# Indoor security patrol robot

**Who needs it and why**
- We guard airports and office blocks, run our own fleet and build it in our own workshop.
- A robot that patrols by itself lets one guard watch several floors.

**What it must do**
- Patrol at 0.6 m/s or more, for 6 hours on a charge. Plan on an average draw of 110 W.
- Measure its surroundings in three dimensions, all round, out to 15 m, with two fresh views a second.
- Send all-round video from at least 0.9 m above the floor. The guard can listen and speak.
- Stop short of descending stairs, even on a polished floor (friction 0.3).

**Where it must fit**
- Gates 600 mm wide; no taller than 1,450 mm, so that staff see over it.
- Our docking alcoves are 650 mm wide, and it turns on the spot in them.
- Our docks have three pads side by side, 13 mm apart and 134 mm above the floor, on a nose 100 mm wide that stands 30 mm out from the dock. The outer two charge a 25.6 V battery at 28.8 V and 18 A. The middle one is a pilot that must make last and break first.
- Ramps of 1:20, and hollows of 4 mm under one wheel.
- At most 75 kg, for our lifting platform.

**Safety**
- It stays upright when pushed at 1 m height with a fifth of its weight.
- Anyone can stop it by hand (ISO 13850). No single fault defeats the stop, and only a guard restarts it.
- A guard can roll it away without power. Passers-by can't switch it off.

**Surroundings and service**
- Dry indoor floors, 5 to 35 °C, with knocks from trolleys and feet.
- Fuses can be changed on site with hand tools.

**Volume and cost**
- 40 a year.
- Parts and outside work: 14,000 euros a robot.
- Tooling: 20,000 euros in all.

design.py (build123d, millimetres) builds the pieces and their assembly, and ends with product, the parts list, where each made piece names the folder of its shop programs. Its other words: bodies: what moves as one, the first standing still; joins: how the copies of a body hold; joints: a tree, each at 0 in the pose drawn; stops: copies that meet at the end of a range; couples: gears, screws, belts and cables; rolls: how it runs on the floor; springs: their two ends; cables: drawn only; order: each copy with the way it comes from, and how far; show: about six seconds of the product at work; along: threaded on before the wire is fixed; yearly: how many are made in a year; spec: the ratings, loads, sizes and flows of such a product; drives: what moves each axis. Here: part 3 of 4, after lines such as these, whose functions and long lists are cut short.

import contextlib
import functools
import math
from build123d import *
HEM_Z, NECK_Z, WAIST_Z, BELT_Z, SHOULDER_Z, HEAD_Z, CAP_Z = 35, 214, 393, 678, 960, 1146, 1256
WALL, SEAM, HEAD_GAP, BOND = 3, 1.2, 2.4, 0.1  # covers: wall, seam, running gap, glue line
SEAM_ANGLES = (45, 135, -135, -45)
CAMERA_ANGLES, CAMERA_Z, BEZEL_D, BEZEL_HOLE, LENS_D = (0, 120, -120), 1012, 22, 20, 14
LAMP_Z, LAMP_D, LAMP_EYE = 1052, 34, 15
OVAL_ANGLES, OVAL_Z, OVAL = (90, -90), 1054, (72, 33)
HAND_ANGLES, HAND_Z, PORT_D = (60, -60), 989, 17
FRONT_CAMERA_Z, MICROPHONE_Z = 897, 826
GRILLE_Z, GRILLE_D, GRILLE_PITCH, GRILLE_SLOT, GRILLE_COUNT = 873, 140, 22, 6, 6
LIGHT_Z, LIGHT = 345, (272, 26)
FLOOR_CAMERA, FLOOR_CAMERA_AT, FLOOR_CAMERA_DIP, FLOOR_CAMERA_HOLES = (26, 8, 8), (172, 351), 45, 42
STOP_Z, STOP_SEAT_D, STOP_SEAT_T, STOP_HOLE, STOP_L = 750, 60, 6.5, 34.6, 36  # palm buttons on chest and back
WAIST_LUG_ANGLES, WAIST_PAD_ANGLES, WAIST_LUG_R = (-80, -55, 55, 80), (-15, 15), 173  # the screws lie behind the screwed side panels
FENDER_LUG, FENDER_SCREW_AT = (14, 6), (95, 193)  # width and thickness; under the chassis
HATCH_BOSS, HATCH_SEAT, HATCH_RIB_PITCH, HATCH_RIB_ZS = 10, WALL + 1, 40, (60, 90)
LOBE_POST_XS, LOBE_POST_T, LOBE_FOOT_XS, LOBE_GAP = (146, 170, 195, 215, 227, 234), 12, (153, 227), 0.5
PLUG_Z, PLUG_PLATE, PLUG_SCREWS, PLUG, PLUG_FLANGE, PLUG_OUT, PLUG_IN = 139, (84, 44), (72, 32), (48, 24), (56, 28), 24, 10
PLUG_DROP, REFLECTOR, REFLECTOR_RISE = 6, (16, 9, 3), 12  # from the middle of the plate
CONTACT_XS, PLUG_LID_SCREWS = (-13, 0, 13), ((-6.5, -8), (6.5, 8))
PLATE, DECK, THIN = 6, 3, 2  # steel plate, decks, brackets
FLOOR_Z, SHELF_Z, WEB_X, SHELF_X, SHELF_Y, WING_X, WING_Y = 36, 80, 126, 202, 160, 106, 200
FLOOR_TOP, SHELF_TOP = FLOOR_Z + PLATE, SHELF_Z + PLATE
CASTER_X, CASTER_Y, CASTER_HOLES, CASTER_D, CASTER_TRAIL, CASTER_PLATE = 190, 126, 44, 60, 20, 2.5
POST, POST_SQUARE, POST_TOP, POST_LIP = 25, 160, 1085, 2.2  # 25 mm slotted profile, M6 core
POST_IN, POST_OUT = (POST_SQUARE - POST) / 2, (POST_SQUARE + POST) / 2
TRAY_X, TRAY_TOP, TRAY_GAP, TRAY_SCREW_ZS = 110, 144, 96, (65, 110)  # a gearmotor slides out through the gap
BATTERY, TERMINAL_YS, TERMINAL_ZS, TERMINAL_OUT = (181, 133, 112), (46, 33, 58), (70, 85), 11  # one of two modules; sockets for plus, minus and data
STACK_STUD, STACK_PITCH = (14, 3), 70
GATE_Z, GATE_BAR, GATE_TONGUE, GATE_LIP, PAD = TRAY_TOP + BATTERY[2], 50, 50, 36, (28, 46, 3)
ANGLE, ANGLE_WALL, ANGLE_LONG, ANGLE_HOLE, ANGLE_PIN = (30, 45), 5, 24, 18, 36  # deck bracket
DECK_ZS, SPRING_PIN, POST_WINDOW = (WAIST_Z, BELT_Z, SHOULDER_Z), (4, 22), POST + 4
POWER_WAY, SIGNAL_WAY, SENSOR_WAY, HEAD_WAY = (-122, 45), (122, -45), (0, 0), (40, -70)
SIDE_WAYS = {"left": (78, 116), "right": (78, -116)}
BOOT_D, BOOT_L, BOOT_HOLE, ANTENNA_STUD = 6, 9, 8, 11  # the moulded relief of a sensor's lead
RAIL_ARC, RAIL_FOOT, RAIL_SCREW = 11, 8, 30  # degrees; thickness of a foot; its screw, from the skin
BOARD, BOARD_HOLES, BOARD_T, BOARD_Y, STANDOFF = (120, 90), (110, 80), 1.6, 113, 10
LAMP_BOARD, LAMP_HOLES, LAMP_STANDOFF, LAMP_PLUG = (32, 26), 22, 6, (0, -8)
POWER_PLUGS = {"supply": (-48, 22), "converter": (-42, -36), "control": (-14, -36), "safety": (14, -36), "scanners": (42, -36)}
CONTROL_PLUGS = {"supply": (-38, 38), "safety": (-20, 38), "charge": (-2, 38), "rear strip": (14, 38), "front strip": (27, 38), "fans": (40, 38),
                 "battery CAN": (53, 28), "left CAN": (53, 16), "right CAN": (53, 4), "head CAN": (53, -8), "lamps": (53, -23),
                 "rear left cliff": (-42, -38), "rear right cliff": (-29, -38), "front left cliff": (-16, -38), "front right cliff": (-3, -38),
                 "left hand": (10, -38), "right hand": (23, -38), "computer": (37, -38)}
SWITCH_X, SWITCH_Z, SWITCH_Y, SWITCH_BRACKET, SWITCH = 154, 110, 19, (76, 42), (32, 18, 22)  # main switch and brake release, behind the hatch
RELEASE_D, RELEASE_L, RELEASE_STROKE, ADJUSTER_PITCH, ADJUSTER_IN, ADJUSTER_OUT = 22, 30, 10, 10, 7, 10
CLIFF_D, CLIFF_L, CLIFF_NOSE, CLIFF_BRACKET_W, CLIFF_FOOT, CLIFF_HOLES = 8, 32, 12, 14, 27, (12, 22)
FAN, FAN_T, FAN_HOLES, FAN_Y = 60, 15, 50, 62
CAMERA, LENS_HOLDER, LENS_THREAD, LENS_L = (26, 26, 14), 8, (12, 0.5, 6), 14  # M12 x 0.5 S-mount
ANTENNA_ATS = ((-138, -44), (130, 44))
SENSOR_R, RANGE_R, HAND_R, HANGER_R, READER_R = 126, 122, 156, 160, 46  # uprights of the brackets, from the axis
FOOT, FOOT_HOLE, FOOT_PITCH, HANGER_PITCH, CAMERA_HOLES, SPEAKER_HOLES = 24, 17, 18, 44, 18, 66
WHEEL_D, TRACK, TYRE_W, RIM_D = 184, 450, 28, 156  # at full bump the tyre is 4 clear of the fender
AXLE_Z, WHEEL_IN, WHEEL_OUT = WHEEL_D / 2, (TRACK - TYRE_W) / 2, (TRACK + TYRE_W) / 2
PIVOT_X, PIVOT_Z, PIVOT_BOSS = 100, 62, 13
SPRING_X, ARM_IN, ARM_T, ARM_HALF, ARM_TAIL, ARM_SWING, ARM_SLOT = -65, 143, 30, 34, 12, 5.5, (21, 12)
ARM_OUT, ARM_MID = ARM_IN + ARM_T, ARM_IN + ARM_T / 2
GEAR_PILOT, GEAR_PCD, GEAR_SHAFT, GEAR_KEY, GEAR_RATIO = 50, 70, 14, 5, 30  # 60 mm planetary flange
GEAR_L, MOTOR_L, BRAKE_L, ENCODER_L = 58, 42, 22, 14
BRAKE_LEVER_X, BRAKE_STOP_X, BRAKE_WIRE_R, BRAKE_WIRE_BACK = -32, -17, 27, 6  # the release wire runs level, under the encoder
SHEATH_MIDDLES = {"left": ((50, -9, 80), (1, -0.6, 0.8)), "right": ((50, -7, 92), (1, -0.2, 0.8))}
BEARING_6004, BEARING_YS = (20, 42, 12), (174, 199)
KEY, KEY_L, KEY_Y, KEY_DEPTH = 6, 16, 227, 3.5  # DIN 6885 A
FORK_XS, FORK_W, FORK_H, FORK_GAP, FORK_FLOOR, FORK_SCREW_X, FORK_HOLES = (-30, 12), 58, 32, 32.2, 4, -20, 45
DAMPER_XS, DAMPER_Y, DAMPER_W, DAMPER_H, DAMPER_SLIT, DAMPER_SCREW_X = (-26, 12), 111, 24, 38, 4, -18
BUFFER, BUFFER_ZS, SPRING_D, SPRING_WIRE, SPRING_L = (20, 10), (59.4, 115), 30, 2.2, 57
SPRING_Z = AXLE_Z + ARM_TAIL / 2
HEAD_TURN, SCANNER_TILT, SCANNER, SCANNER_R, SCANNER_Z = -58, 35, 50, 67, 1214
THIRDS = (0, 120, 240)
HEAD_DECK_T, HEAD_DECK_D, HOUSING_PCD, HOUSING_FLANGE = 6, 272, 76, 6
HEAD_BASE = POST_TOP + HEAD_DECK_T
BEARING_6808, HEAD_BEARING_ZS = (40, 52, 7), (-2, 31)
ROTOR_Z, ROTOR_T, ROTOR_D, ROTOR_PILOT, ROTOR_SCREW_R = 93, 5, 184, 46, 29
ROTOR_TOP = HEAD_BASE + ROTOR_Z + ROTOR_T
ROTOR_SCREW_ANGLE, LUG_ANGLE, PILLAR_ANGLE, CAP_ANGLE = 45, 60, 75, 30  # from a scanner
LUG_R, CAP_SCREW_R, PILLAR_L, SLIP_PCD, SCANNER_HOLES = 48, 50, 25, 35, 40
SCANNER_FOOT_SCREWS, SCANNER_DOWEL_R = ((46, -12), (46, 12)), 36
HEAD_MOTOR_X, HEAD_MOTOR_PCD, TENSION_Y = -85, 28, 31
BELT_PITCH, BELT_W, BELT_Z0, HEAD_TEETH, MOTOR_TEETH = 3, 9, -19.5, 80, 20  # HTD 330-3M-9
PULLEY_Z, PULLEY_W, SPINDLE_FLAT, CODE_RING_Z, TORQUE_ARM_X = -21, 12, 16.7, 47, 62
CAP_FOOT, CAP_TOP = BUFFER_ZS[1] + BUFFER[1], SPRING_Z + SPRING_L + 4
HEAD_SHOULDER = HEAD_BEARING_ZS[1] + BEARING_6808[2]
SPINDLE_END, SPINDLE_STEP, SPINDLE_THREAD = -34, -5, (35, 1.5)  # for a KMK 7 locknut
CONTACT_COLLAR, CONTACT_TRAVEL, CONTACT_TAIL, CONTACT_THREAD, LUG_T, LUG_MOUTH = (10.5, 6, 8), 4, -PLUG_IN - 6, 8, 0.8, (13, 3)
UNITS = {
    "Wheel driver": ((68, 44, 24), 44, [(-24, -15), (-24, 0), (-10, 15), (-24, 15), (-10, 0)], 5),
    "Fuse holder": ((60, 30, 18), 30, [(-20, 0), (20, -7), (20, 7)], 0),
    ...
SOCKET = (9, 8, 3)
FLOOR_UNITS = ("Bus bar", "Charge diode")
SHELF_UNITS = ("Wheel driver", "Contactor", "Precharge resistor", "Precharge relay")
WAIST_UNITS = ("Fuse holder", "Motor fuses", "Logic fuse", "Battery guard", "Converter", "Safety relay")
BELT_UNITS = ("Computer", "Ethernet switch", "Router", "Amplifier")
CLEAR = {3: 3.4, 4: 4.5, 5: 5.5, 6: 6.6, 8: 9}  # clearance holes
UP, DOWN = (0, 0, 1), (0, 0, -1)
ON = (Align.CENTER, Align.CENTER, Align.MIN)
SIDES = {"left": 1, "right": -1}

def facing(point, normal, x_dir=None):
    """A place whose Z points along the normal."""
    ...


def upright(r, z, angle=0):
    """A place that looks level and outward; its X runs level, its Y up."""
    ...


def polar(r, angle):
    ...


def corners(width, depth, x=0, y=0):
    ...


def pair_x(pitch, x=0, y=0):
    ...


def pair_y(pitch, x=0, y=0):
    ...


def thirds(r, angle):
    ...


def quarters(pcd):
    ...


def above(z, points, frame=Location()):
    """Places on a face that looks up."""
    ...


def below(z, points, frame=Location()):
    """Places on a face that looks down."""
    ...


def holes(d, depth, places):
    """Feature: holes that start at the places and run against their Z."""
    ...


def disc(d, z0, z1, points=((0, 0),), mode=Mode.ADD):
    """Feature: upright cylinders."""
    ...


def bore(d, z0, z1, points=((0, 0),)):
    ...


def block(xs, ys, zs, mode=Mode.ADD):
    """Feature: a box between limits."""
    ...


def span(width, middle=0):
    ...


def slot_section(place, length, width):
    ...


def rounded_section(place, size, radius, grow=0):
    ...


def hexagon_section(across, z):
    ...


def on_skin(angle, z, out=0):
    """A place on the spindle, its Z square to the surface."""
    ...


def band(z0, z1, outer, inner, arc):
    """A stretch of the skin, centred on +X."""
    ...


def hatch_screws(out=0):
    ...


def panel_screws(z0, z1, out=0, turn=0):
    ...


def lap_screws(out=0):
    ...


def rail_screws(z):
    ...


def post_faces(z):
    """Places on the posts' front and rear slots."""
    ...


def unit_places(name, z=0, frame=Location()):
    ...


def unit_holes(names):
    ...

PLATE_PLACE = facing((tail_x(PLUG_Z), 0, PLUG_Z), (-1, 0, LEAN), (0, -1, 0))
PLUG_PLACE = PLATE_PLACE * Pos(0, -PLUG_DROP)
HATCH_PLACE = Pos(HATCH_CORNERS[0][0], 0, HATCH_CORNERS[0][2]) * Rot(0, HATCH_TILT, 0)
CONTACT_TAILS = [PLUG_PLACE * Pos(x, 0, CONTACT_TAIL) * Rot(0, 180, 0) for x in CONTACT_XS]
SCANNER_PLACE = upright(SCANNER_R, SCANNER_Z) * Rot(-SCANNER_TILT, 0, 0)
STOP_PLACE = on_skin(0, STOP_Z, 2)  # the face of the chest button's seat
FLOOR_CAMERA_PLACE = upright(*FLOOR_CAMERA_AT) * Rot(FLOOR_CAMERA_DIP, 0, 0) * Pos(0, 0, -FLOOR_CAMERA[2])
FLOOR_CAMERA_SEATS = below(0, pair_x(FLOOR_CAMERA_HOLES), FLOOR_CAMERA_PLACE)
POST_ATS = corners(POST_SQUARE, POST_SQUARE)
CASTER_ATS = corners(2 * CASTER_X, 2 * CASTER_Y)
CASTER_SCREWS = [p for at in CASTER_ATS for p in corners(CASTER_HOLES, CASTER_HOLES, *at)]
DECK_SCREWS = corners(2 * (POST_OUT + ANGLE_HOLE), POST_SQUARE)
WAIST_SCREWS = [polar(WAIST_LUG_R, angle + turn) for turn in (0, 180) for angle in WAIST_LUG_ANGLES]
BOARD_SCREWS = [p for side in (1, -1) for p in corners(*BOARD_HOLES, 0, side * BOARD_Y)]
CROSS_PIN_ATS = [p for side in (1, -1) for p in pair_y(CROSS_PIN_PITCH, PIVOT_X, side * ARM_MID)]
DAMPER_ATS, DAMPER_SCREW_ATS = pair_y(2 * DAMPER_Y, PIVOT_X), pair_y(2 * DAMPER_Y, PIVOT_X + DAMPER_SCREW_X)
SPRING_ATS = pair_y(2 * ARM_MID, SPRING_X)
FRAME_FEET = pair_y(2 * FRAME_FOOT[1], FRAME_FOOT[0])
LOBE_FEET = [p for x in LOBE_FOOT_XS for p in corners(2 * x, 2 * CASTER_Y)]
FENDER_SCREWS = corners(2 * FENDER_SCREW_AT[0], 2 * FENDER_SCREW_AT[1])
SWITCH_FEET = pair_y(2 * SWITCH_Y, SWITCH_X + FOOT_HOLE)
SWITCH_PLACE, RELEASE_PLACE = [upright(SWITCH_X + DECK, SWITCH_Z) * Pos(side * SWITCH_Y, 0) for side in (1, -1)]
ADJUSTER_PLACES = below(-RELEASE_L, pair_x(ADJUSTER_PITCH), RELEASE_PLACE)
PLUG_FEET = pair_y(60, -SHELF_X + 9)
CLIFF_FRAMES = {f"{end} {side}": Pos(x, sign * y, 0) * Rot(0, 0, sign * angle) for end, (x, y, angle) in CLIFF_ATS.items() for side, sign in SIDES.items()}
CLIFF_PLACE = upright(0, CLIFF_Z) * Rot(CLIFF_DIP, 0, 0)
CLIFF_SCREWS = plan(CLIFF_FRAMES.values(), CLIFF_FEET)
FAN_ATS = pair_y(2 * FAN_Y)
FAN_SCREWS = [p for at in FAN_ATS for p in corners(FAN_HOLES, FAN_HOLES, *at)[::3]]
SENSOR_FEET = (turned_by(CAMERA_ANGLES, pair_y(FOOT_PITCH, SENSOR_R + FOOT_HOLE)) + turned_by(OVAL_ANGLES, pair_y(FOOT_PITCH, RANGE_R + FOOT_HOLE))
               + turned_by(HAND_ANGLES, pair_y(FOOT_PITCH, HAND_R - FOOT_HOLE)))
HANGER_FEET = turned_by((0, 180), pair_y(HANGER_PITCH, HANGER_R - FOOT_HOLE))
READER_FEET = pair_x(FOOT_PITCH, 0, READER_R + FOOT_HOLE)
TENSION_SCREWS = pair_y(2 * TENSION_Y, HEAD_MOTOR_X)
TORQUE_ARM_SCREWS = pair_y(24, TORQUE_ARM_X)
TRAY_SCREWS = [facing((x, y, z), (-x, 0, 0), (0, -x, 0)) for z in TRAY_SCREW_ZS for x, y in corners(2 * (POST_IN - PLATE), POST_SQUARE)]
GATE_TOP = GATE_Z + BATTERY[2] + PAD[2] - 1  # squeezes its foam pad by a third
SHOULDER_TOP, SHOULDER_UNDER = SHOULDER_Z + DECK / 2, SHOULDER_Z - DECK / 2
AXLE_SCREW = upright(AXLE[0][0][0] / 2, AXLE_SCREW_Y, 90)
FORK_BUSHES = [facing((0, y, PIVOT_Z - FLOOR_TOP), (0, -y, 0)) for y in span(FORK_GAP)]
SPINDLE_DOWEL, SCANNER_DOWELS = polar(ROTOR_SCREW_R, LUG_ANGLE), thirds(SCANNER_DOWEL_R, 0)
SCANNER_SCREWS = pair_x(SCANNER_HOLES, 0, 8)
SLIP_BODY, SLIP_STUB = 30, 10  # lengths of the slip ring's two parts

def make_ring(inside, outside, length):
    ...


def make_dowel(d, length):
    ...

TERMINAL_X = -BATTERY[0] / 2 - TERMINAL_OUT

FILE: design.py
def make_battery():
    with BuildPart() as part:
        extrude(rounded_section(Location(), BATTERY[:2], 5), BATTERY[2])
        fillet(part.edges().group_by(Axis.Z)[-1], 3)
        block((TERMINAL_X - 7, -BATTERY[0] / 2 + 5), (min(TERMINAL_YS) - 6, max(TERMINAL_YS) + 5), TERMINAL_ZS)
        for z in TERMINAL_ZS:  # touch-proof sockets, above and below
            bore(8, *span(6, z), [(TERMINAL_X, y) for y in TERMINAL_YS])
        disc(STACK_STUD[0], BATTERY[2], BATTERY[2] + STACK_STUD[1], pair_x(STACK_PITCH))
        bore(STACK_STUD[0] + 0.5, 0, STACK_STUD[1] + 0.5, pair_x(STACK_PITCH))
    return part.part


def make_unit(name):
    """A cased electronic unit with its sockets."""
    (length, width, high), pitch, sockets, fins = UNITS[name]
    with BuildPart() as part:
        extrude(rounded_section(Location(), (length, width), 2), high)
        with Locations(*above(high, sockets)):
            Box(*SOCKET, align=ON)
        for k in range(fins):
            block(span(3, length / 2 - 5 - 6 * k), span(width), (0.8 * high, high), Mode.SUBTRACT)
        bore(4, 0, 8, pair_x(pitch))
    return part.part


DRIVER_PHASES = (-37, 15, 14)  # the motor's plug, on the driver's end


def make_wheel_driver():
    x, y, z = DRIVER_PHASES
    with BuildPart() as part:
        add(make_unit("Wheel driver"))
        block((x, x + 4), span(2 * y + 10), span(10, z))
    return part.part


def make_release_body():
    with BuildPart() as part:
        disc(RELEASE_D + 5, 0, 3)
        disc(RELEASE_D, -12, 0)
        disc(RELEASE_D - 2, -RELEASE_L, -12)
        bore(8.1, -6, 3)
        bore(14.1, -12 - RELEASE_STROKE, -6)
        bore(5, -RELEASE_L, -12 - RELEASE_STROKE, pair_x(ADJUSTER_PITCH))
    return part.part


def make_release_handle():
    with BuildPart() as part:
        disc(14, -12 - RELEASE_STROKE, -6 - RELEASE_STROKE)
        disc(8, -6 - RELEASE_STROKE, 17)
        extrude(slot_section(Pos(0, 0, 17) * Rot(0, 0, 90), 32, 10), 7)
    return part.part


def make_cable_adjuster():
    """A hollow screw with its lock nut; the sheath ends in its head."""
    with BuildPart() as part:
        disc(5, -ADJUSTER_IN, ADJUSTER_OUT)
        extrude(hexagon_section(8, 0), 2.5)
        disc(7, ADJUSTER_OUT / 2, ADJUSTER_OUT)
        bore(2, -ADJUSTER_IN, ADJUSTER_OUT)
    return part.part


def make_ring_lug():
    with BuildPart() as part:
        disc(8, 0, LUG_T)
        block(span(4), (0, 7), (0, LUG_T))
        with Locations((0, *LUG_MOUTH)):
            Cylinder(2.9, 8, rotation=(90, 0, 0), align=ON)
        bore(3.2, 0, LUG_T)
    return part.part


def make_reflector():
    with BuildPart() as part:
        extrude(rounded_section(Location(), REFLECTOR[:2], 1), REFLECTOR[2])
    return part.part


def make_spring_pin():
    d, length = SPRING_PIN
    with BuildPart() as part:
        add(make_dowel(d, length))
        bore(0.6 * d, 0, length)
    return part.part


def make_toggle_switch():
    with BuildPart() as part:
        Box(*SWITCH, align=ON)
        disc(12, -12, 0)
        disc(5, -28, -12)
    return part.part


def make_stop_button():
    with BuildPart() as part:
        disc(40, 14, 26)
        fillet(part.edges().sort_by(Axis.Z)[-1], 4)
        disc(29, 0, 14)
        disc(22, -12, 0)
        disc(20, -STOP_L, -12)
    return part.part


def make_cliff_sensor():
    """A threaded barrel; its window is at z = 0, and its lead plugs into its tail."""
    with BuildPart() as part:
        disc(CLIFF_D, 6 - CLIFF_L, 0)
        disc(BOOT_D, -CLIFF_L, 6 - CLIFF_L)
        bore(5, -0.5, 0)
    return part.part


def make_sensor(size, nose_d, nose_l, pitch=CAMERA_HOLES, boot=(0, 0)):
    """A small case with a round nose; its back has two M3 holes and the boot of its lead."""
    with BuildPart() as part:
        extrude(rounded_section(Location(), size[:2], 2), size[2])
        disc(nose_d, size[2], size[2] + nose_l)
        disc(BOOT_D, -BOOT_L, 0, [boot])
        bore(3, 0, 6, pair_x(pitch))
    return part.part


def make_floor_camera():
    """Its flange lies under z = 0, with the boot of its lead."""
    with BuildPart() as part:
        extrude(rounded_section(Location(), FLOOR_CAMERA[:2], 2), FLOOR_CAMERA[2])
        extrude(slot_section(Location(), FLOOR_CAMERA_HOLES + 10, 10), -THIN)
        disc(BOOT_D, -BOOT_L, -THIN)
        bore(CLEAR[3], -THIN, 0, pair_x(FLOOR_CAMERA_HOLES))
    return part.part


LENS_SEAT = CAMERA[2] + LENS_HOLDER


def make_wide_camera():
    with BuildPart() as part:
        add(make_sensor(CAMERA, LENS_D + 2, LENS_HOLDER))
        bore(LENS_THREAD[0], CAMERA[2], LENS_SEAT)
    return part.part


def make_wide_lens():
    with BuildPart() as part:
        with BuildSketch(Plane.XZ):
            with BuildLine():
                barrel = Polyline((0, LENS_L + 1.5), (0, 0), (LENS_D / 2, 0), (LENS_D / 2, LENS_L), (LENS_D / 2 - 1, LENS_L))
                TangentArc(barrel @ 0, barrel @ 1, tangent=(1, 0))
            make_face()
        revolve(axis=Axis.Z)
        disc(LENS_THREAD[0], -LENS_THREAD[2], 0)
    return part.part


def make_speaker():
    with BuildPart() as part:
        extrude(rounded_section(Location(), (80, 80), 8), 3)
        with BuildSketch(Plane.XZ):
            Polygon((0, -34), (22, -34), (22, -18), (35, 0), (0, 0), align=None)
        revolve(axis=Axis.Z)
        with Locations((0, 0, -12)):
            Cone(10, 33, 15, align=ON, mode=Mode.SUBTRACT)
        bore(CLEAR[3], 0, 3, corners(SPEAKER_HOLES, SPEAKER_HOLES))
    return part.part


def make_fan():
    with BuildPart() as part:
        extrude(rounded_section(Location(), (FAN, FAN), 4), FAN_T)
        bore(FAN - 3, 0, FAN_T)
        disc(24, 0, FAN_T - 1)
        block(span(FAN - 1), span(3), (0, 2))
        with Locations((0, 0, FAN_T / 2 + 1)):
            with PolarLocations(18.5, 7):
                Box(17, 11, 1, rotation=(40, 0, 0))
        bore(CLEAR[3], 0, FAN_T, corners(FAN_HOLES, FAN_HOLES))
    return part.part


def make_antenna():
    with BuildPart() as part:
        disc(10, 6, 58)
        fillet(part.edges().sort_by(Axis.Z)[-1], 3)
        disc(14, 0, 6)
        disc(6, -ANTENNA_STUD, 0)
        disc(4.5, -ANTENNA_STUD - BOOT_L, -ANTENNA_STUD)
    return part.part


STRIP_DEPTH, STRIP_ARC, SHORT_STRIP_ARC, SHORT_STRIP_ANGLE = WALL + 4, 80, 34, 28  # a short one lies on either side of the floor camera


def make_led_strip(arc):
    return band(*span(8, LIGHT_Z), WALL + 1.5 + BOND, STRIP_DEPTH, arc)


def pulley_d(teeth):
    return teeth * BELT_PITCH / math.pi - 0.76


def pulley(teeth):
    with BuildPart() as part:
        disc(pulley_d(teeth), 1, PULLEY_W - 1)
        bore(1.8, 1, PULLEY_W - 1, [polar(pulley_d(teeth) / 2 - 0.3, 360 * k / teeth) for k in range(teeth)])
        disc(pulley_d(teeth) + 4, 0, 1)
        disc(pulley_d(teeth) + 4, PULLEY_W - 1, PULLEY_W)
    return part.part


def make_head_pulley():
    with BuildPart() as part:
        add(pulley(HEAD_TEETH))
        disc(46, PULLEY_W, SPINDLE_STEP - PULLEY_Z)
        bore(SPINDLE_THREAD[0] + 0.03, 0, SPINDLE_STEP - PULLEY_Z)
        holes(4, 26, [upright(42, PULLEY_W / 2)])
    return part.part


def make_motor_pulley():
    with BuildPart() as part:
        add(pulley(MOTOR_TEETH))
        disc(18, -7, 0)
        bore(8, -7, PULLEY_W)
        holes(3, 8, [upright(10, -3.5, 180)])
    return part.part


def belt_section(grow):
    large, small = pulley_d(HEAD_TEETH) / 2 + grow, pulley_d(MOTOR_TEETH) / 2 + grow
    angle = 90 + math.degrees(math.asin((large - small) / -HEAD_MOTOR_X))
    (ax, ay), (bx, by) = polar(large, angle), polar(small, angle)
    with BuildSketch(Plane.XY.offset(BELT_Z0)) as sketch:
        with BuildLine():
            first = ThreePointArc((ax, -ay), (large, 0), (ax, ay))
            second = ThreePointArc((HEAD_MOTOR_X + bx, by), (HEAD_MOTOR_X - small, 0), (HEAD_MOTOR_X + bx, -by))
            Line(first @ 1, second @ 0)
            Line(second @ 1, first @ 0)
        make_face()
    return sketch.sketch


def make_belt():
    with BuildPart() as part:
        extrude(belt_section(1.2), BELT_W)
        extrude(belt_section(0), BELT_W, mode=Mode.SUBTRACT)
    return part.part


def make_head_motor():
    with BuildPart() as part:
        disc(36, 0, 32)
        disc(32, 32, 70)
        disc(16, -2, 0)
        bore(8.04, -2, 20)
        bore(3, 0, 7, quarters(HEAD_MOTOR_PCD))
    return part.part


def make_head_motor_shaft():
    with BuildPart() as part:
        disc(7.98, -31, 19.9)
        block((-5, -3.5), span(8), (-31, -12), Mode.SUBTRACT)
    return part.part


def make_locknut():
    with BuildPart() as part:
        add(make_ring(SPINDLE_THREAD[0], 52, 9))
        with PolarLocations(26, 4):
            Box(4, 5, 9, align=ON, mode=Mode.SUBTRACT)
    return part.part


def make_slip_ring():
    with BuildPart() as part:
        disc(44.5, 0, 2.5)
        disc(22, -SLIP_BODY, 0)
        bore(10.06, -SLIP_BODY, -4)
        bore(CLEAR[3], 0, 2.5, thirds(SLIP_PCD / 2, 0))
    return part.part


def make_slip_ring_stator():
    with BuildPart() as part:
        disc(10, -SLIP_BODY - SLIP_STUB, -4.1)
        for side in (1, -1):
            block((side * 4, side * 6), span(10), (-SLIP_BODY - SLIP_STUB, -SLIP_BODY - 1), Mode.SUBTRACT)
    return part.part


def make_scanner():
    with BuildPart() as part:
        extrude(rounded_section(Location(), (SCANNER, SCANNER), 4), 35)
        with BuildSketch(Plane.XZ) as optics:
            Polygon((0, 35), (23.5, 35), (23.5, 39), (22, 39), (20.5, 59), (22.5, 59), (22, 70), (0, 70), align=None)
            fillet(optics.vertices().sort_by_distance((22, 70))[0], 3)
        revolve(axis=Axis.Z)
        bore(3, 0, 6, SCANNER_SCREWS)
    return part.part


# ---- Where each copy sits, in the order of assembly
# Service: a pin key turns every screw that shows above the hem. The hatch opens the main switch and the brake release, the lower side panels the boards and all fuses, and the chest and back panels
# the computer. With the waist off, the battery is unplugged and slides out forward. With the fenders off too, the base cover lifts 150, plug
# and all, for contactors, drivers and drives. With the head off, the shoulder lifts off belt and cameras, whose lenses stay in.

PLACES, BODIES, JOINS, STEPS = {}, {"chassis": []}, [], [[]]


def copy_at(piece, place, body):
    PLACES.setdefault(piece, []).append(place)
    name = f"{piece}-{len(PLACES[piece])}"
    BODIES.setdefault(body, []).append(name)
    return name


def heading(place, way=UP):
    return [round(v, 5) for v in (place * Pos(*way)).position - place.position]

def put(piece, *places, way=UP, travel=30, body="chassis", join=None, **more):
    """Copies of a piece come to their places from a way that is given in the piece's own axes."""
    names, steps = [], {}
    for place in places or [Location()]:
        names.append(copy_at(piece, place, body))
        steps.setdefault(tuple(heading(place, way)), []).append(names[-1])
        if join:
            JOINS.append([names[-1], *join])
    STEPS[-1] += [{"put": some, **(more or {"from": list(source), "travel": travel})} for source, some in steps.items()]
    return names


def put_unit(parts, way=UP, travel=60):
    """The parts of one bought unit, as (piece, place, body), go in together."""
    names = [copy_at(*part) for part in parts]
    STEPS[-1].append({"put": names, "from": heading(parts[0][1], way), "travel": travel})
    return names


@contextlib.contextmanager
def group(name, way, travel):
    """What is put inside is built aside, and then goes in as one."""
    STEPS.append([])
    yield
    steps = STEPS.pop()
    STEPS[-1] += [{"group": name, "steps": steps}, {"put": ["@" + name], "from": list(way), "travel": travel}]


def screws(size, places, body="chassis", kind="Screw"):
    return put(f"{kind} {size}", *places, travel=int(size.partition("x")[2]) + 12, body=body)


def put_cased(names, z, wall, frame=Location(), body="chassis"):
    for name in names:
        put(name, *unit_places(name, z, frame), body=body, travel=60)
    screws({THIN: "M4x8", DECK: "M4x10", PLATE: "M4x12"}[wall], below(z - wall, unit_holes(names), frame), body)


def put_sensor(piece, seat, pitch=CAMERA_HOLES):
    put(piece, seat)
    screws("M3x6", below(-THIN, pair_x(pitch), seat))


def put_bearing(size, place, inner, outer, travel):
    return put_unit([(f"Bearing {size} inner", place, inner), (f"Bearing {size} outer", place, outer)], UP, travel)


def build_drive(side, sign):
    frame, arm, wheel = facing((0, 0, AXLE_Z), (0, sign, 0), (1, 0, 0)), f"{side} arm", f"{side} wheel"
    fork_place, spring_place = Pos(PIVOT_X, sign * ARM_MID, FLOOR_TOP), Pos(SPRING_X, sign * ARM_MID, 0)
    with group(f"{side} fork", UP, 80):
        fork, = put("Pivot fork", fork_place)
        # The round dowel places the fork; the diamond pin, pressed in with its lands fore and aft, only keeps it from turning
        for pin, place in zip(("Dowel 4x12", "Diamond pin"), above(-PLATE, pair_y(FORK_HOLES), fork_place)):
            put(pin, place, way=DOWN, join=(fork, "press"))
        for seat in FORK_BUSHES:
            put("Pivot bush", fork_place * seat, path=[heading(seat, (0, 0, 14)), [0, 0, 30]], join=(fork, "press"))
    screws("M6x16", below(-PLATE, pair_y(FORK_HOLES, FORK_SCREW_X), fork_place))
    post, = put("Spring post", spring_place)
    screws("M6x16", below(FLOOR_Z, [(0, 0)], spring_place))
    put("Buffer", spring_place * Pos(0, 0, BUFFER_ZS[0]), travel=90, join=(post, "press"))
    with group(f"{side} drive", UP, 120):
        put("Drive arm", facing((0, sign * ARM_MID - ARM_T / 2, AXLE_Z), (0, 1, 0), (1, 0, 0)), body=arm)
        with group(f"{side} hub", (0, sign, 0), 60):
            put("Hub housing", frame, body=arm)
            with group(f"{side} axle", (0, -sign, 0), 90):
                axle, = put("Axle", frame, body=wheel)
                for y in BEARING_YS:
                    inner, _ = put_bearing(6004, frame * Pos(0, 0, y), wheel, arm, 80)
                    JOINS.append([inner, axle, "press"])
                    if y == BEARING_YS[0]:
                        put("Bearing spacer", frame, body=wheel, travel=70)
            put("Circlip 42", frame * Pos(0, 0, BEARING_YS[0] - 1.8), way=DOWN, travel=50, body=arm)
        flange = frame * Pos(0, 0, ARM_IN)
        put_unit([("Gearhead", flange, arm), ("Planet carrier", flange, wheel), ("Motor stator", flange, arm), ("Motor rotor", flange, f"{side} rotor"),
                  ("Motor brake", flange, arm), ("Motor encoder", flange, arm)], DOWN)
        screws("M5x50", above(ARM_OUT + 8, quarters(GEAR_PCD), frame), arm, "Cap screw")
        screws("M4x6", [frame * AXLE_SCREW], wheel, "Set screw")
        put("Wheel spacer", frame, body=wheel, travel=40)
        put("Wheel key", frame * facing((10 - KEY_DEPTH, 0, KEY_Y), (1, 0, 0), UP), body=wheel, join=(axle, "press"))


def build_springing():
    """The bar slides through forks, arms and open dampers; then it is pinned, and the springs go on."""
    for side, place in zip(SIDES, above(FLOOR_TOP, DAMPER_ATS)):
        with group(f"{side} damper", UP, 80):
            damper, = put("Damper", place)
            put("Insert M4", *below(0, [(0, 0)], place), join=(damper, "press"))
    screws("M4x12", below(FLOOR_Z, DAMPER_ATS))
    put("Pivot bar", facing((PIVOT_X, 0, PIVOT_Z), (0, 1, 0), (1, 0, 0)), travel=2 * WING_Y, body="left arm")
    for n, (side, sign) in enumerate(SIDES.items(), 1):
        pins = [(x, y) for x, y in CROSS_PIN_ATS if y * sign > 0]
        put("Spring pin", *above(PIVOT_Z - SPRING_PIN[1] / 2, pins), travel=50, body=f"{side} arm", join=(f"Drive arm-{n}", "press"))
        put("Buffer", Pos(SPRING_X, sign * ARM_MID, BUFFER_ZS[1]), join=(f"Spring post-{n}", "press"))
    put("Wheel spring", *above(SPRING_Z, SPRING_ATS), travel=60)
    put("Spring cap", *above(0, SPRING_ATS), travel=50)
    screws("M6x40", above(CAP_TOP, SPRING_ATS))
    put("Damper spring", *above(FLOOR_TOP + DAMPER_H, DAMPER_SCREW_ATS))
    put("Shoulder screw", *above(FLOOR_TOP, DAMPER_SCREW_ATS), travel=80)


def build_wheel(side, sign):
    frame, wheel = facing((0, 0, AXLE_Z), (0, sign, 0), (1, 0, 0)), f"{side} wheel"
    with group(f"{side} tyred wheel", (0, sign, 0), 60):
        hub, = put("Wheel", frame, body=wheel)
        put("Tyre", frame * Pos(0, 0, TRACK / 2), travel=50, body=wheel, join=(hub, "overmould"))  # cured on the rim, not pushed on
    put("Wheel washer", frame * Pos(0, 0, WHEEL_OUT), body=wheel)
    screws("M8x20", above(WHEEL_OUT + PLATE, [(0, 0)], frame), wheel)
    put("Wheel cover", Rot(0, 0, 90 - 90 * sign), way=(0, 1, 0), travel=60, join=("Base cover-1", "snap"))
    screws("M4x12", below(FLOOR_Z - FENDER_LUG[1], [p for p in FENDER_SCREWS if p[1] * sign > 0]))


def build_base():
    put("Chassis")
    put("Clinch nut M5", *above(SHELF_TOP, CASTER_SCREWS), join=("Chassis-1", "press"))
    for k, (x, y) in enumerate(CASTER_ATS, 1):
        place = Pos(0, y, 0) * Rot(0, 0, 180 * (x < 0))
        with group(f"lobe post {k}", UP, 80):
            post, = put("Front lobe post" if x > 0 else "Rear lobe post", place)
            put("Insert M4", *below(SHELF_TOP, [(foot, 0) for foot in LOBE_FOOT_XS], place), join=(post, "press"))
    screws("M4x12", below(SHELF_Z, LOBE_FEET))
    for k, place in enumerate(above(0, CASTER_ATS), 1):
        put_unit([("Caster plate", place, "chassis"), ("Caster fork", place, f"caster {k}"),
                  ("Caster wheel", place * facing((-CASTER_TRAIL, 0, CASTER_D / 2), (0, 1, 0)), f"caster wheel {k}")], DOWN)
    screws("M5x12", below(SHELF_Z - CASTER_PLATE, CASTER_SCREWS))
    put_cased(FLOOR_UNITS, FLOOR_TOP, PLATE)
    put_cased(SHELF_UNITS, SHELF_TOP, PLATE)
    put("Switch bracket", travel=60)
    screws("M4x8", above(SHELF_TOP + DECK, SWITCH_FEET))
    put("Toggle switch", *below(-DECK, [(0, 0)], SWITCH_PLACE), travel=40)
    put("Switch nut", SWITCH_PLACE, travel=40)
    put_unit([("Release body", RELEASE_PLACE, "chassis"), ("Release handle", RELEASE_PLACE, "release")])
    put("Release nut", *below(-DECK, [(0, 0)], RELEASE_PLACE), travel=40)
    put("Cable adjuster", *ADJUSTER_PLACES)
    for corner, frame in CLIFF_FRAMES.items():
        with group(f"{corner} cliff sensor", DOWN, 60):
            put("Cliff bracket", frame)
            put("Cliff sensor", frame * CLIFF_PLACE, travel=40)
            put("Sensor nut", *above(-CLIFF_NOSE, [(0, 0)], frame * CLIFF_PLACE * Rot(0, 0, 90)), *below(-CLIFF_NOSE - THIN, [(0, 0)], frame * CLIFF_PLACE * Rot(0, 0, 90)))
    screws("M3x10", above(SHELF_TOP, CLIFF_SCREWS))
    for side, sign in SIDES.items():
        build_drive(side, sign)
    build_springing()
    put("Plug bracket", travel=80)
    screws("M4x8", above(SHELF_TOP + DECK, PLUG_FEET))
    with group("mast", UP, 150):
        tray = Rot(0, 0, 90)
        put("Battery tray", tray)
        put("Post", *above(FLOOR_TOP, POST_ATS), travel=120)
        for level in (TRAY_SCREWS[4:], TRAY_SCREWS[:4]):
            put("Slot nut", *[tray * p * Pos(0, 0, -PLATE - POST_LIP) for p in level], way=(0, -1, 0), travel=90)
            screws("M5x12", [tray * p for p in level])
    screws("M6x20", below(FLOOR_Z, POST_ATS))
    put("Slot nut", *[p * Pos(0, 0, -POST_LIP) for p in post_faces(GATE_Z)], way=(0, 1, 0), travel=POST_TOP - GATE_Z + 20)
    with group("base cover", UP, POST_TOP):
        cover, = put("Base cover")
        frame, = put("Hatch frame", way=DOWN, travel=160, join=(cover, "glue"))
        put("Insert M3", *hatch_screws(-HATCH_SEAT), join=(frame, "press"))
    screws("M5x12", above(SHELF_TOP + PLATE, FRAME_FEET))
    put("Hatch", way=heading(HATCH_PLACE), travel=40)
    screws("M3x8", hatch_screws(), kind="Security screw")
    with group("charging plug", heading(PLUG_PLACE), 70):
        put("Plug block", PLUG_PLACE)
        for k, x in enumerate(CONTACT_XS, 1):
            put("Charge contact" if x else "Pilot contact", PLUG_PLACE * Pos(x, 0, 0), way=DOWN, travel=50, body=f"contact {k}")
            put("Contact spring", PLUG_PLACE * Pos(x, 0, -PLUG_IN), way=DOWN)
        put("Plug lid", PLUG_PLACE * Pos(0, 0, -PLUG_IN - THIN), way=DOWN)
        put("Tapping screw", *below(-PLUG_IN - THIN, PLUG_LID_SCREWS, PLUG_PLACE))
        for k, tail in enumerate(CONTACT_TAILS, 1):
            put("Ring lug", tail, body=f"contact {k}")
            screws("M3x6", [tail * Pos(0, 0, LUG_T)], f"contact {k}")
    plate, = put("Plug plate", PLATE_PLACE, travel=50)
    put("Dock reflector", PLATE_PLACE * Pos(0, REFLECTOR_RISE, THIN), join=(plate, "glue"))
    screws("M3x8", above(THIN, corners(*PLUG_SCREWS), PLATE_PLACE), kind="Security screw")
    for side, sign in SIDES.items():
        build_wheel(side, sign)


@contextlib.contextmanager
def deck_level(piece, z, ways=(POWER_WAY, SIGNAL_WAY)):
    """Four brackets go on the posts; the deck is equipped on the bench and lowered onto them."""
    under, drop = z - DECK / 2, POST_TOP - z + 180
    faces = post_faces(under - ANGLE_HOLE)
    put("Slot nut", *[p * Pos(0, 0, -POST_LIP) for p in faces], way=(0, 1, 0), travel=drop)
    brackets = put("Deck bracket", *[p * facing((0, ANGLE_HOLE, 0), (1, 0, 0), UP) for p in faces], way=(1, 0, 0))
    for bracket, face in zip(brackets, post_faces(under - ANGLE_PIN)):
        put("Spring pin", face * Pos(0, 0, ANGLE_WALL - SPRING_PIN[1]), join=(bracket, "press"))
    screws("M5x12", [p * Pos(0, 0, ANGLE_WALL) for p in faces])
    with group(piece.lower(), UP, drop):
        deck, = put(piece, Pos(0, 0, under))
        put("Grommet", *above(under, ways), join=(deck, "snap"))
        yield deck
    screws("M5x10", above(under + DECK, DECK_SCREWS))


def build_railed_panels(piece, rail_piece, z0, z1, turns):
    """Two opposite panels, each bonded to its two rails in a jig, slide in between the decks."""
    inserts = [p for turn in turns for p in panel_screws(z0, z1, -WALL - 0.2, turn + 90)]
    for turn in turns:
        place = Rot(0, 0, turn)
        with group(f"{piece.lower()} {turn}", heading(place, (1, 0, 0)), 140):
            skin, = put(piece, place)
            for angle, (x, y) in zip(SEAM_ANGLES, rail_screws(z0)):
                if polar(1, angle - turn)[0] > 0:
                    with group(f"{rail_piece.lower()} {angle}", (*polar(-1, angle), 0), 40):
                        rail, = put(rail_piece, Rot(0, 0, angle), join=(skin, "glue"))
                        put("Insert M4", *below(z0 + DECK / 2, [(x, y)]), *[p for p in inserts if p.position.X * x > 0 < p.position.Y * y], travel=15, join=(rail, "press"))


BOARD_Z = WAIST_Z - DECK / 2 + STANDOFF


def build_trunk():
    with deck_level("Waist deck", WAIST_Z, (POWER_WAY, SIGNAL_WAY, *SIDE_WAYS.values())) as deck:
        put("Standoff M3x10", *above(WAIST_Z - DECK / 2, BOARD_SCREWS), way=DOWN, join=(deck, "press"))
        put("Power board", Pos(0, BOARD_Y, BOARD_Z))
        put("Control board", Pos(0, -BOARD_Y, BOARD_Z))
        screws("M3x6", above(BOARD_Z + BOARD_T, BOARD_SCREWS))
        put_cased(WAIST_UNITS, WAIST_Z + DECK / 2, DECK)
    with deck_level("Belt deck", BELT_Z):
        put_cased(BELT_UNITS, BELT_Z + DECK / 2, DECK)
    with deck_level("Shoulder deck", SHOULDER_Z, (POWER_WAY, SIGNAL_WAY, SENSOR_WAY)):
        hung, speaker = Pos(HANGER_R, 0, SHOULDER_UNDER) * Rot(0, 180, 0), upright(HANGER_R, GRILLE_Z, 180)
        put("Chest hanger", hung)
        with group("speaker hanger", DOWN, 30):
            hanger, = put("Speaker hanger", Rot(0, 0, 180) * hung)
            put("Clinch nut M3", *below(-THIN, corners(SPEAKER_HOLES, SPEAKER_HOLES), speaker), join=(hanger, "press"))
        screws("M3x6", below(SHOULDER_UNDER - THIN, HANGER_FEET))
        for angle in CAMERA_ANGLES:
            with group(f"camera bracket {angle}", UP, 40):
                bracket, = put("Sensor bracket", Rot(0, 0, angle) * Pos(SENSOR_R, 0, SHOULDER_TOP))
                put("Standoff M3x6", *above(0, pair_x(LAMP_HOLES), upright(SENSOR_R, LAMP_Z, angle)), way=DOWN, join=(bracket, "press"))
                put("Lamp grommet", upright(SENSOR_R, LAMP_Z, angle) * Pos(*LAMP_PLUG), join=(bracket, "snap"))
        put("Sensor bracket", *[Rot(0, 0, angle) * Pos(RANGE_R, 0, SHOULDER_TOP) for angle in OVAL_ANGLES])
        put("Hand bracket", *[Rot(0, 0, angle) * Pos(HAND_R, 0, SHOULDER_TOP) * Rot(0, 0, 180) for angle in HAND_ANGLES])
        screws("M3x6", above(SHOULDER_TOP + THIN, SENSOR_FEET))
        for angle in CAMERA_ANGLES:
            put_sensor("Wide camera", upright(SENSOR_R + THIN, CAMERA_Z, angle))
            put("Wide lens", upright(SENSOR_R + THIN + LENS_SEAT, CAMERA_Z, angle))  # focused and locked on the bench
            lamp = upright(SENSOR_R + LAMP_STANDOFF, LAMP_Z, angle)
            put("Lamp board", lamp)
            screws("M3x6", above(BOARD_T, pair_x(LAMP_HOLES), lamp))
        for angle in OVAL_ANGLES:
            put_sensor("Range sensor", upright(RANGE_R + THIN, LAMP_Z, angle), LAMP_HOLES)
        for angle in HAND_ANGLES:
            put_sensor("Hand sensor", upright(HAND_R, HAND_Z, angle))
        put_sensor("Front camera", upright(HANGER_R, FRONT_CAMERA_Z))
        put_sensor("Microphone", upright(HANGER_R, MICROPHONE_Z))
        put("Speaker", speaker, travel=60)
        screws("M3x8", above(3, corners(SPEAKER_HOLES, SPEAKER_HOLES), speaker))
        put("Fan", *above(SHOULDER_TOP, FAN_ATS))
        screws("M3x20", above(SHOULDER_TOP + FAN_T, FAN_SCREWS))
        put("Antenna", *above(SHOULDER_TOP, ANTENNA_ATS))
        put("Antenna nut", *below(SHOULDER_UNDER, ANTENNA_ATS))


HEAD_FIXED, HEAD_PLACE = Pos(0, 0, HEAD_BASE), Rot(0, 0, HEAD_TURN)
HEAD_TURNING = HEAD_FIXED * HEAD_PLACE


def build_head_drive():
    motor = HEAD_FIXED * Pos(HEAD_MOTOR_X, 0, 0)
    with group("head drive", UP, 80):
        deck, = put("Head deck", Pos(0, 0, POST_TOP))
        put("Head grommet", Pos(*HEAD_WAY, POST_TOP), join=(deck, "snap"))
        with group("head bearings", UP, 30):
            put("Head housing", HEAD_FIXED)
            put_bearing(6808, HEAD_FIXED * Pos(0, 0, HEAD_BEARING_ZS[0]), "head", "chassis", 60)
            put("Head spacer", HEAD_FIXED, travel=60)
            upper, _ = put_bearing(6808, HEAD_FIXED * Pos(0, 0, HEAD_BEARING_ZS[1]), "head", "chassis", 30)
            put("Circlip 52", HEAD_FIXED * Pos(0, 0, HEAD_SHOULDER + 0.05))
        screws("M4x12", above(HOUSING_FLANGE, quarters(HOUSING_PCD), HEAD_FIXED), kind="Cap screw")
        with group("spindle", UP, 100):
            spindle, = put("Head spindle", HEAD_TURNING, body="head")
            put("Code ring", HEAD_TURNING * Pos(0, 0, CODE_RING_Z), way=DOWN, travel=110, body="head", join=(spindle, "glue"))
        JOINS.append([upper, spindle, "glue"])  # retaining compound; the lower ring slides under the wave spring
        put("Wave spring", HEAD_TURNING * Pos(0, 0, SPINDLE_STEP), way=DOWN, travel=50, body="head")
        put("Head pulley", HEAD_TURNING * Pos(0, 0, PULLEY_Z), way=DOWN, travel=50, body="head")
        put("Locknut", *below(PULLEY_Z, [(0, 0)], HEAD_TURNING), body="head")
        screws("M4x16", [HEAD_TURNING * upright(SPINDLE_FLAT + 16, PULLEY_Z + PULLEY_W / 2)], "head", "Set screw")
        with group("head motor", UP, 60):
            put("Tension plate", motor)
            put_unit([("Head motor", motor * Pos(0, 0, DECK), "chassis"), ("Head motor shaft", motor * Pos(0, 0, DECK), "head motor")])
            screws("M3x8", below(0, quarters(HEAD_MOTOR_PCD), motor))
            put("Motor pulley", motor * Pos(0, 0, PULLEY_Z), way=DOWN, body="head motor")
            screws("M3x5", [motor * upright(8.5, PULLEY_Z - 3.5, 180)], "head motor", "Set screw")
        put("Belt", HEAD_FIXED, in_place="wound")  # an endless belt, laid over the pulleys with the motor slid inward
        screws("M4x10", above(DECK, TENSION_SCREWS, HEAD_FIXED))
        with group("read head", (0, 1, 0), 110):
            put("Reader bracket", HEAD_FIXED * Rot(0, 0, 90) * Pos(READER_R, 0, 0))
            put_sensor("Read head", HEAD_FIXED * upright(-READER_R, CODE_RING_Z + 4, -90))
        screws("M3x8", above(THIN, READER_FEET, HEAD_FIXED))
        put_cased(["Head driver"], HEAD_BASE, HEAD_DECK_T)
        put("Torque arm", HEAD_FIXED, way=DOWN, travel=130)
        screws("M4x10", below(-HEAD_DECK_T - 4, TORQUE_ARM_SCREWS, HEAD_FIXED))
        put("Dowel 3x8", HEAD_TURNING * Pos(*SPINDLE_DOWEL, ROTOR_Z - 4), body="head", join=(spindle, "press"))
        put_unit([("Slip ring", HEAD_PLACE * Pos(0, 0, ROTOR_TOP), "head"), ("Slip ring stator", Pos(0, 0, ROTOR_TOP), "chassis")])
        screws("M3x8", above(ROTOR_TOP + 2.5, thirds(SLIP_PCD / 2, 0), HEAD_PLACE), "head")
    screws("M6x20", above(HEAD_BASE, POST_ATS))


def build_battery():
    """The modules go in from the front, between the neck of the base cover and the waist deck."""
    put("Battery", Pos(0, 0, TRAY_TOP), path=[[0, 0, NECK_Z + 5 - TRAY_TOP], [320, 0, 0]])
    put("Battery", Pos(0, 0, GATE_Z), path=[[0, 0, STACK_STUD[1] + 1], [320, 0, 0]])
    for turn in (0, 180):
        place = Rot(0, 0, turn)
        with group(f"gate {turn}", heading(place, (1, 0, 0)), 140):
            gate, = put("Battery gate", place)
            on_lip, on_bar = below(GATE_TOP, [(POST_OUT - GATE_LIP + PAD[0] / 2, 0)], place), below(0, pair_x(POST_OUT), upright(POST_OUT, GATE_Z, turn))
            put("Battery pad", *on_lip, *on_bar, join=(gate, "glue"))
    screws("M5x10", [p * Pos(0, 0, DECK) for p in post_faces(GATE_Z)])


def put_stop_button(skin, turn):
    place = Rot(0, 0, turn)
    put("Stop seat", place, way=heading(STOP_PLACE), join=(skin, "glue"))
    put("Stop button", place * STOP_PLACE, travel=60)
    put("Stop button nut", *below(-STOP_SEAT_T, [(0, 0)], place * STOP_PLACE), travel=50)


def build_covers():
    build_railed_panels("Lower end panel", "Lower rail", WAIST_Z, BELT_Z, (0, 180))
    build_railed_panels("Upper side panel", "Upper rail", BELT_Z, SHOULDER_Z, (90, -90))
    screws("M4x10", below(WAIST_Z - DECK / 2, rail_screws(WAIST_Z)))
    for x, y in rail_screws(BELT_Z):  # through the side openings
        put("Screw M4x16", *below(BELT_Z - DECK / 2 - RAIL_FOOT, [(x, y)]), path=[[0, 0, -28], [-x / 2, y, 0]])
    for piece, turn in (("Rear waist", 180), ("Front waist", 0)):
        place = Rot(0, 0, turn)
        with group(piece.lower(), heading(place, (1, 0, 0)), 280):
            half, = put(piece)
            put("Insert M4", *above(WAIST_Z - DECK / 2, WAIST_SCREWS[:len(WAIST_LUG_ANGLES)], place), join=(half, "press"))
            if turn:
                diffuser, = put("Light diffuser", place, way=(-1, 0, 0), travel=90, join=(half, "glue"))
                put("LED strip", place, way=(-1, 0, 0), travel=90, join=(diffuser, "glue"))
                put("Insert M3", *lap_screws(-WALL - 0.25), join=(half, "press"))
            else:
                diffuser, = put("Front diffuser", way=(-1, 0, 0), travel=90, join=(half, "glue"))
                put("Floor window", way=(1, 0, 0), join=(diffuser, "glue"))
                put("Short LED strip", *[Rot(0, 0, side * SHORT_STRIP_ANGLE) for side in (1, -1)], way=(-1, 0, 0), join=(diffuser, "glue"))
                put("Insert M3", *FLOOR_CAMERA_SEATS, join=(diffuser, "press"))
                put("Floor camera", FLOOR_CAMERA_PLACE, way=DOWN, travel=70)
                screws("M3x6", [seat * Pos(0, 0, THIN) for seat in FLOOR_CAMERA_SEATS])
    for place in above(WAIST_Z + DECK / 2, WAIST_SCREWS):
        screws("M4x10", [place])
    screws("M3x8", lap_screws(), kind="Security screw")
    with group("shoulder", UP, 280):
        bond = put("Shoulder")[0], "glue"
        put("Lamp lens", *[on_skin(angle, LAMP_Z) for angle in CAMERA_ANGLES], way=DOWN, join=bond)
        put("Camera bezel", *[on_skin(angle, CAMERA_Z) for angle in CAMERA_ANGLES], join=bond)
        put("Port window", *[on_skin(angle, HAND_Z) for angle in HAND_ANGLES], way=DOWN, join=bond)
        put("Oval window", *[Rot(0, 0, angle) for angle in OVAL_ANGLES], way=(-1, 0, 0), join=bond)
        for angle, at in zip(SEAM_ANGLES, rail_screws(SHOULDER_Z)):
            foot, = put("Shoulder block", Rot(0, 0, angle), way=(-1, 0, 0), join=bond)
            put("Insert M4", *below(SHOULDER_TOP, [at]), join=(foot, "press"))
    screws("M4x16", below(SHOULDER_UNDER - RAIL_FOOT, rail_screws(SHOULDER_Z)))
    put("Lower side panel", Rot(0, 0, 90), Rot(0, 0, -90), way=(1, 0, 0), travel=120)
    with group("back", (-1, 0, 0), 120):
        put_stop_button(put("Back panel", Rot(0, 0, 180))[0], 180)
    with group("chest", (1, 0, 0), 120):
        bond = put("Chest panel")[0], "glue"
        put_stop_button(bond[0], 0)
        put("Microphone port", on_skin(0, MICROPHONE_Z), way=DOWN, join=bond)
    for z0, z1, turns in ((WAIST_Z, BELT_Z, (90, -90)), (BELT_Z, SHOULDER_Z, (0, 180))):
        screws("M4x10", [p for turn in turns for p in panel_screws(z0, z1, 0.04, turn)], kind="Panel screw")


def build_head():
    """The head is built and balanced on the bench; three screws under the cap hold it on the spindle."""
    with group("head", UP, 120):
        plate, = put("Rotor plate", HEAD_TURNING * Pos(0, 0, ROTOR_Z), body="head")
        put("Pillar", *above(ROTOR_TOP, thirds(ROTOR_SCREW_R, PILLAR_ANGLE), HEAD_PLACE), body="head")
        with group("shroud", UP, 120):
            shroud, = put("Head shroud", HEAD_PLACE, body="head")
            put("Insert M3", *above(CAP_Z, thirds(CAP_SCREW_R, CAP_ANGLE), HEAD_PLACE), body="head", join=(shroud, "press"))
        screws("M4x10", above(ROTOR_TOP + 5, thirds(LUG_R, LUG_ANGLE), HEAD_PLACE), "head")
        for turn in THIRDS:
            frame = HEAD_PLACE * Rot(0, 0, turn)
            with group(f"scanner {turn}", heading(frame * SCANNER_PLACE), 110):
                put("Scanner bracket", frame, body="head")
                put("Scanner", frame * SCANNER_PLACE, body="head")
                screws("M3x8", below(-DECK, SCANNER_SCREWS, frame * SCANNER_PLACE), "head")
            put("Dowel 3x8", frame * Pos(SCANNER_DOWEL_R, 0, ROTOR_TOP - ROTOR_T), body="head", join=(plate, "press"))
            screws("M4x8", above(ROTOR_TOP + DECK, SCANNER_FOOT_SCREWS, frame), "head")
        with group("rotor switch", UP, 70):
            put("Switch plate", HEAD_PLACE * Pos(0, 0, ROTOR_TOP + PILLAR_L), body="head")
            put_cased(["Rotor switch"], ROTOR_TOP + PILLAR_L + THIN, THIN, HEAD_PLACE, "head")
        screws("M3x6", above(ROTOR_TOP + PILLAR_L + THIN, thirds(ROTOR_SCREW_R, PILLAR_ANGLE), HEAD_PLACE), "head")
    put("Cap screw M4x12", *above(ROTOR_TOP, thirds(ROTOR_SCREW_R, ROTOR_SCREW_ANGLE), HEAD_PLACE), travel=90, body="head")
    put("Cap", HEAD_PLACE, body="head")
    screws("M3x8", above(CAP_Z + 4, thirds(CAP_SCREW_R, CAP_ANGLE), HEAD_PLACE), "head", "Security screw")


# ---- Wiring
# Battery and motor rails are single wires; every other cable has its cores, return included, in one jacket, and its plug is left off

CABLES = []
RED, BLACK, GREY, BLUE, YELLOW = "red rubber", "black rubber", "grey rubber", "blue rubber", "yellow rubber"


def lead(d, finish, start, *steps, body="chassis", first=None):
    """A cable with round bends. A step is a height to go to, a point (x, y) to go level to, a Vector to go straight to,
    or an end (x, y, z) that is reached upright."""
    path = [Vector(*start)]
    for step in steps:
        here = path[-1]
        if isinstance(step, tuple):
            path += [Vector(*step[:2], z) for z in (here.Z, *step[2:])]
        else:
            path.append(step if isinstance(step, Vector) else Vector(here.X, here.Y, step))
    ways = [(b - a).normalized() for a, b in zip(path, path[1:])]
    points = [(path[0], ways[0])]
    for corner, before, after in zip(path[1:], ways, ways[1:]):
        reach = 3.5 * d * math.tan(math.radians(before.get_angle(after)) / 2)
        points += [(corner - before * reach, before), (corner + after * reach, after)]
    points.append((path[-1], ways[-1]))
    CABLES.append({"d": d, "finish": finish, "through": [[first if first and not k else body, [round(v, 2) for v in p], [round(v, 3) for v in w]] for k, (p, w) in enumerate(points)]})


def jumper(d, finish, *points, body="chassis", first=None):
    """A short cable that curves freely through places, each with its direction."""
    CABLES.append({"d": d, "finish": finish, "through": [[first if first and not k else body, *point] for k, point in enumerate(points)]})


def terminal(module, pole, end):
    """Module 0 is the lower one, and end 0 the underside."""
    return TERMINAL_X, TERMINAL_YS[("plus", "minus", "data").index(pole)], TRAY_TOP + module * BATTERY[2] + TERMINAL_ZS[end]


def socket(unit, k, copy=0):
    (_, _, high), _, sockets, _ = UNITS[unit]
    return tuple((PLACES[unit][copy] * Pos(*sockets[k], high + SOCKET[2])).position)


def power_plug(name, across=0):
    return POWER_PLUGS[name][0], BOARD_Y + POWER_PLUGS[name][1] + across, BOARD_Z + BOARD_T


def control_plug(name):
    return CONTROL_PLUGS[name][0], CONTROL_PLUGS[name][1] - BOARD_Y, BOARD_Z + BOARD_T


def lane(way, k):
    """One of nine places side by side in a grommet."""
    return way[0] + 7 * (k % 3 - 1), way[1] + 7 * (k // 3 - 1)


def side_lane(side, k):
    """The six places in a side grommet that lie inside the neck."""
    x, y = lane(SIDE_WAYS["left"], k)
    return x, SIDES[side] * y

def wire_battery():
    back = SWITCH_X - SWITCH[2]
    feed, load = [(back, y, SWITCH_Z) for _, y in pair_y(16, 0, SWITCH_Y)]
    lead(5, BLACK, terminal(0, "minus", 1), 250, (TERMINAL_X, -4), 155, socket("Bus bar", 0))
    jumper(5, RED, (terminal(0, "plus", 1), UP), (terminal(1, "minus", 0), UP))
    lead(5, RED, terminal(1, "plus", 1), 352, Vector(*lane(POWER_WAY, 5), 378), 446, (-115, 100), socket("Fuse holder", 0))
    lead(5, RED, feed, (114.5, feed[1]), 170, (122, 116), side_lane("left", 5), 440, (85, 152), socket("Fuse holder", 1))
    lead(5, RED, load, (100, load[1]), (60, 0), (-60, 0), (-120, 20), 146, socket("Contactor", 0))
    jumper(3, GREY, (terminal(0, "data", 1), UP), (terminal(1, "data", 0), UP))
    lead(3, GREY, terminal(1, "data", 1), 352, Vector(-122, 60, 370), Vector(*lane(POWER_WAY, 7), 385), 474, (-50, 50), (10, -62), control_plug("battery CAN"))
    lead(5, RED, socket("Contactor", 2), 158, (-110, -22), 362, lane(POWER_WAY, 0), 444, (-123, -108), socket("Logic fuse", 0))
    lead(4, RED, socket("Logic fuse", 1), 456, (-50, -84), socket("Battery guard", 0))
    lead(4, RED, socket("Battery guard", 1), 460, (-40, -10), (-40, 122), power_plug("supply", 4))
    lead(4, BLACK, socket("Bus bar", 1), 164, (-110, -95), (-110, -58), 330, lane(POWER_WAY, 1), 446, socket("Battery guard", 2))
    lead(4, BLACK, socket("Battery guard", 3), 458, (-102, 60), (-102, 120), power_plug("supply", -4))
    # The plug's leads are long enough to rise with the base cover
    plus, pilot, minus = [tuple((tail * Pos(0, *LUG_MOUTH)).position) for tail in CONTACT_TAILS]
    lead(4.5, RED, plus, 162, (-186, 106), (-100, 112), (-80, 104), socket("Charge diode", 3), first="contact 1")
    lead(2, GREY, pilot, 167, (-184, 10), (-184, 114), socket("Charge diode", 2), first="contact 2")
    lead(4.5, BLACK, minus, 162, (-194, -110), (-136, -110), (-104, -134), socket("Bus bar", 4), first="contact 3")
    lead(4.5, RED, socket("Charge diode", 0), 148, (-115, 102), lane(POWER_WAY, 8), 436, (-124, 90), (-112, 130), socket("Fuse holder", 2))
    lead(3, BLACK, socket("Charge diode", 4), 96, (-116, 100), (-116, -102), (-88, -102), socket("Bus bar", 3))
    lead(3, GREY, socket("Charge diode", 1), 176, (40, 112), side_lane("left", 0), 504, (10, 90), control_plug("charge"))


def wire_drives():
    motor_y = ARM_IN - GEAR_L - MOTOR_L
    for k, (side, s) in enumerate(SIDES.items()):
        brake, can, plus, encoder, minus = [socket("Wheel driver", n, k) for n in range(5)]
        arm, phases = f"{side} arm", PLACES["Wheel driver"][k] * Pos(DRIVER_PHASES[0], -s * DRIVER_PHASES[1], DRIVER_PHASES[2])
        jumper(7, BLACK, ((35, s * (motor_y + 9), AXLE_Z), (1, 0, 0)), ((80, s * 42, AXLE_Z), (1, 0, 0)), (tuple(phases.position), (0.8, s * 0.6, 0)), first=arm)
        for finish, y, riser, z, end in ((YELLOW, motor_y - BRAKE_L / 2, 42, 128, brake), (GREY, motor_y - BRAKE_L - ENCODER_L / 2, 34, 134, encoder)):
            lead(3, finish, (35, s * y, AXLE_Z), (42, s * y), Vector(64, s * (riser - 2), 106), (122, s * riser), z, end, first=arm)
        lead(4, RED, socket("Motor fuses", 1 + k), 470 + 8 * k, (36, -115), (53, -115), side_lane("right", 5 * k), 148 - 12 * k, *([(116, -82)] if k else [(104, -98), (104, 91)]), plus)
        lead(4, BLACK, socket("Bus bar", 5 + k), 156 - 14 * k, (40, -102), (110, -102), *([] if k else [(110, 66)]), minus)
        lead(3, GREY, can, 162, (118, s * 109), side_lane(side, 2), 514 - 8 * k, *([] if k else [(58, 98)]), control_plug(f"{side} CAN"))
        stop, end = Vector(BRAKE_STOP_X, s * (motor_y - BRAKE_L - BRAKE_WIRE_BACK), AXLE_Z - BRAKE_WIRE_R), (ADJUSTER_PLACES[k] * Pos(0, 0, ADJUSTER_OUT)).position
        jumper(4, BLACK, (tuple(stop), (1, 0, 0)), SHEATH_MIDDLES[side], (tuple(end), (1, 0, 0)), first=arm)
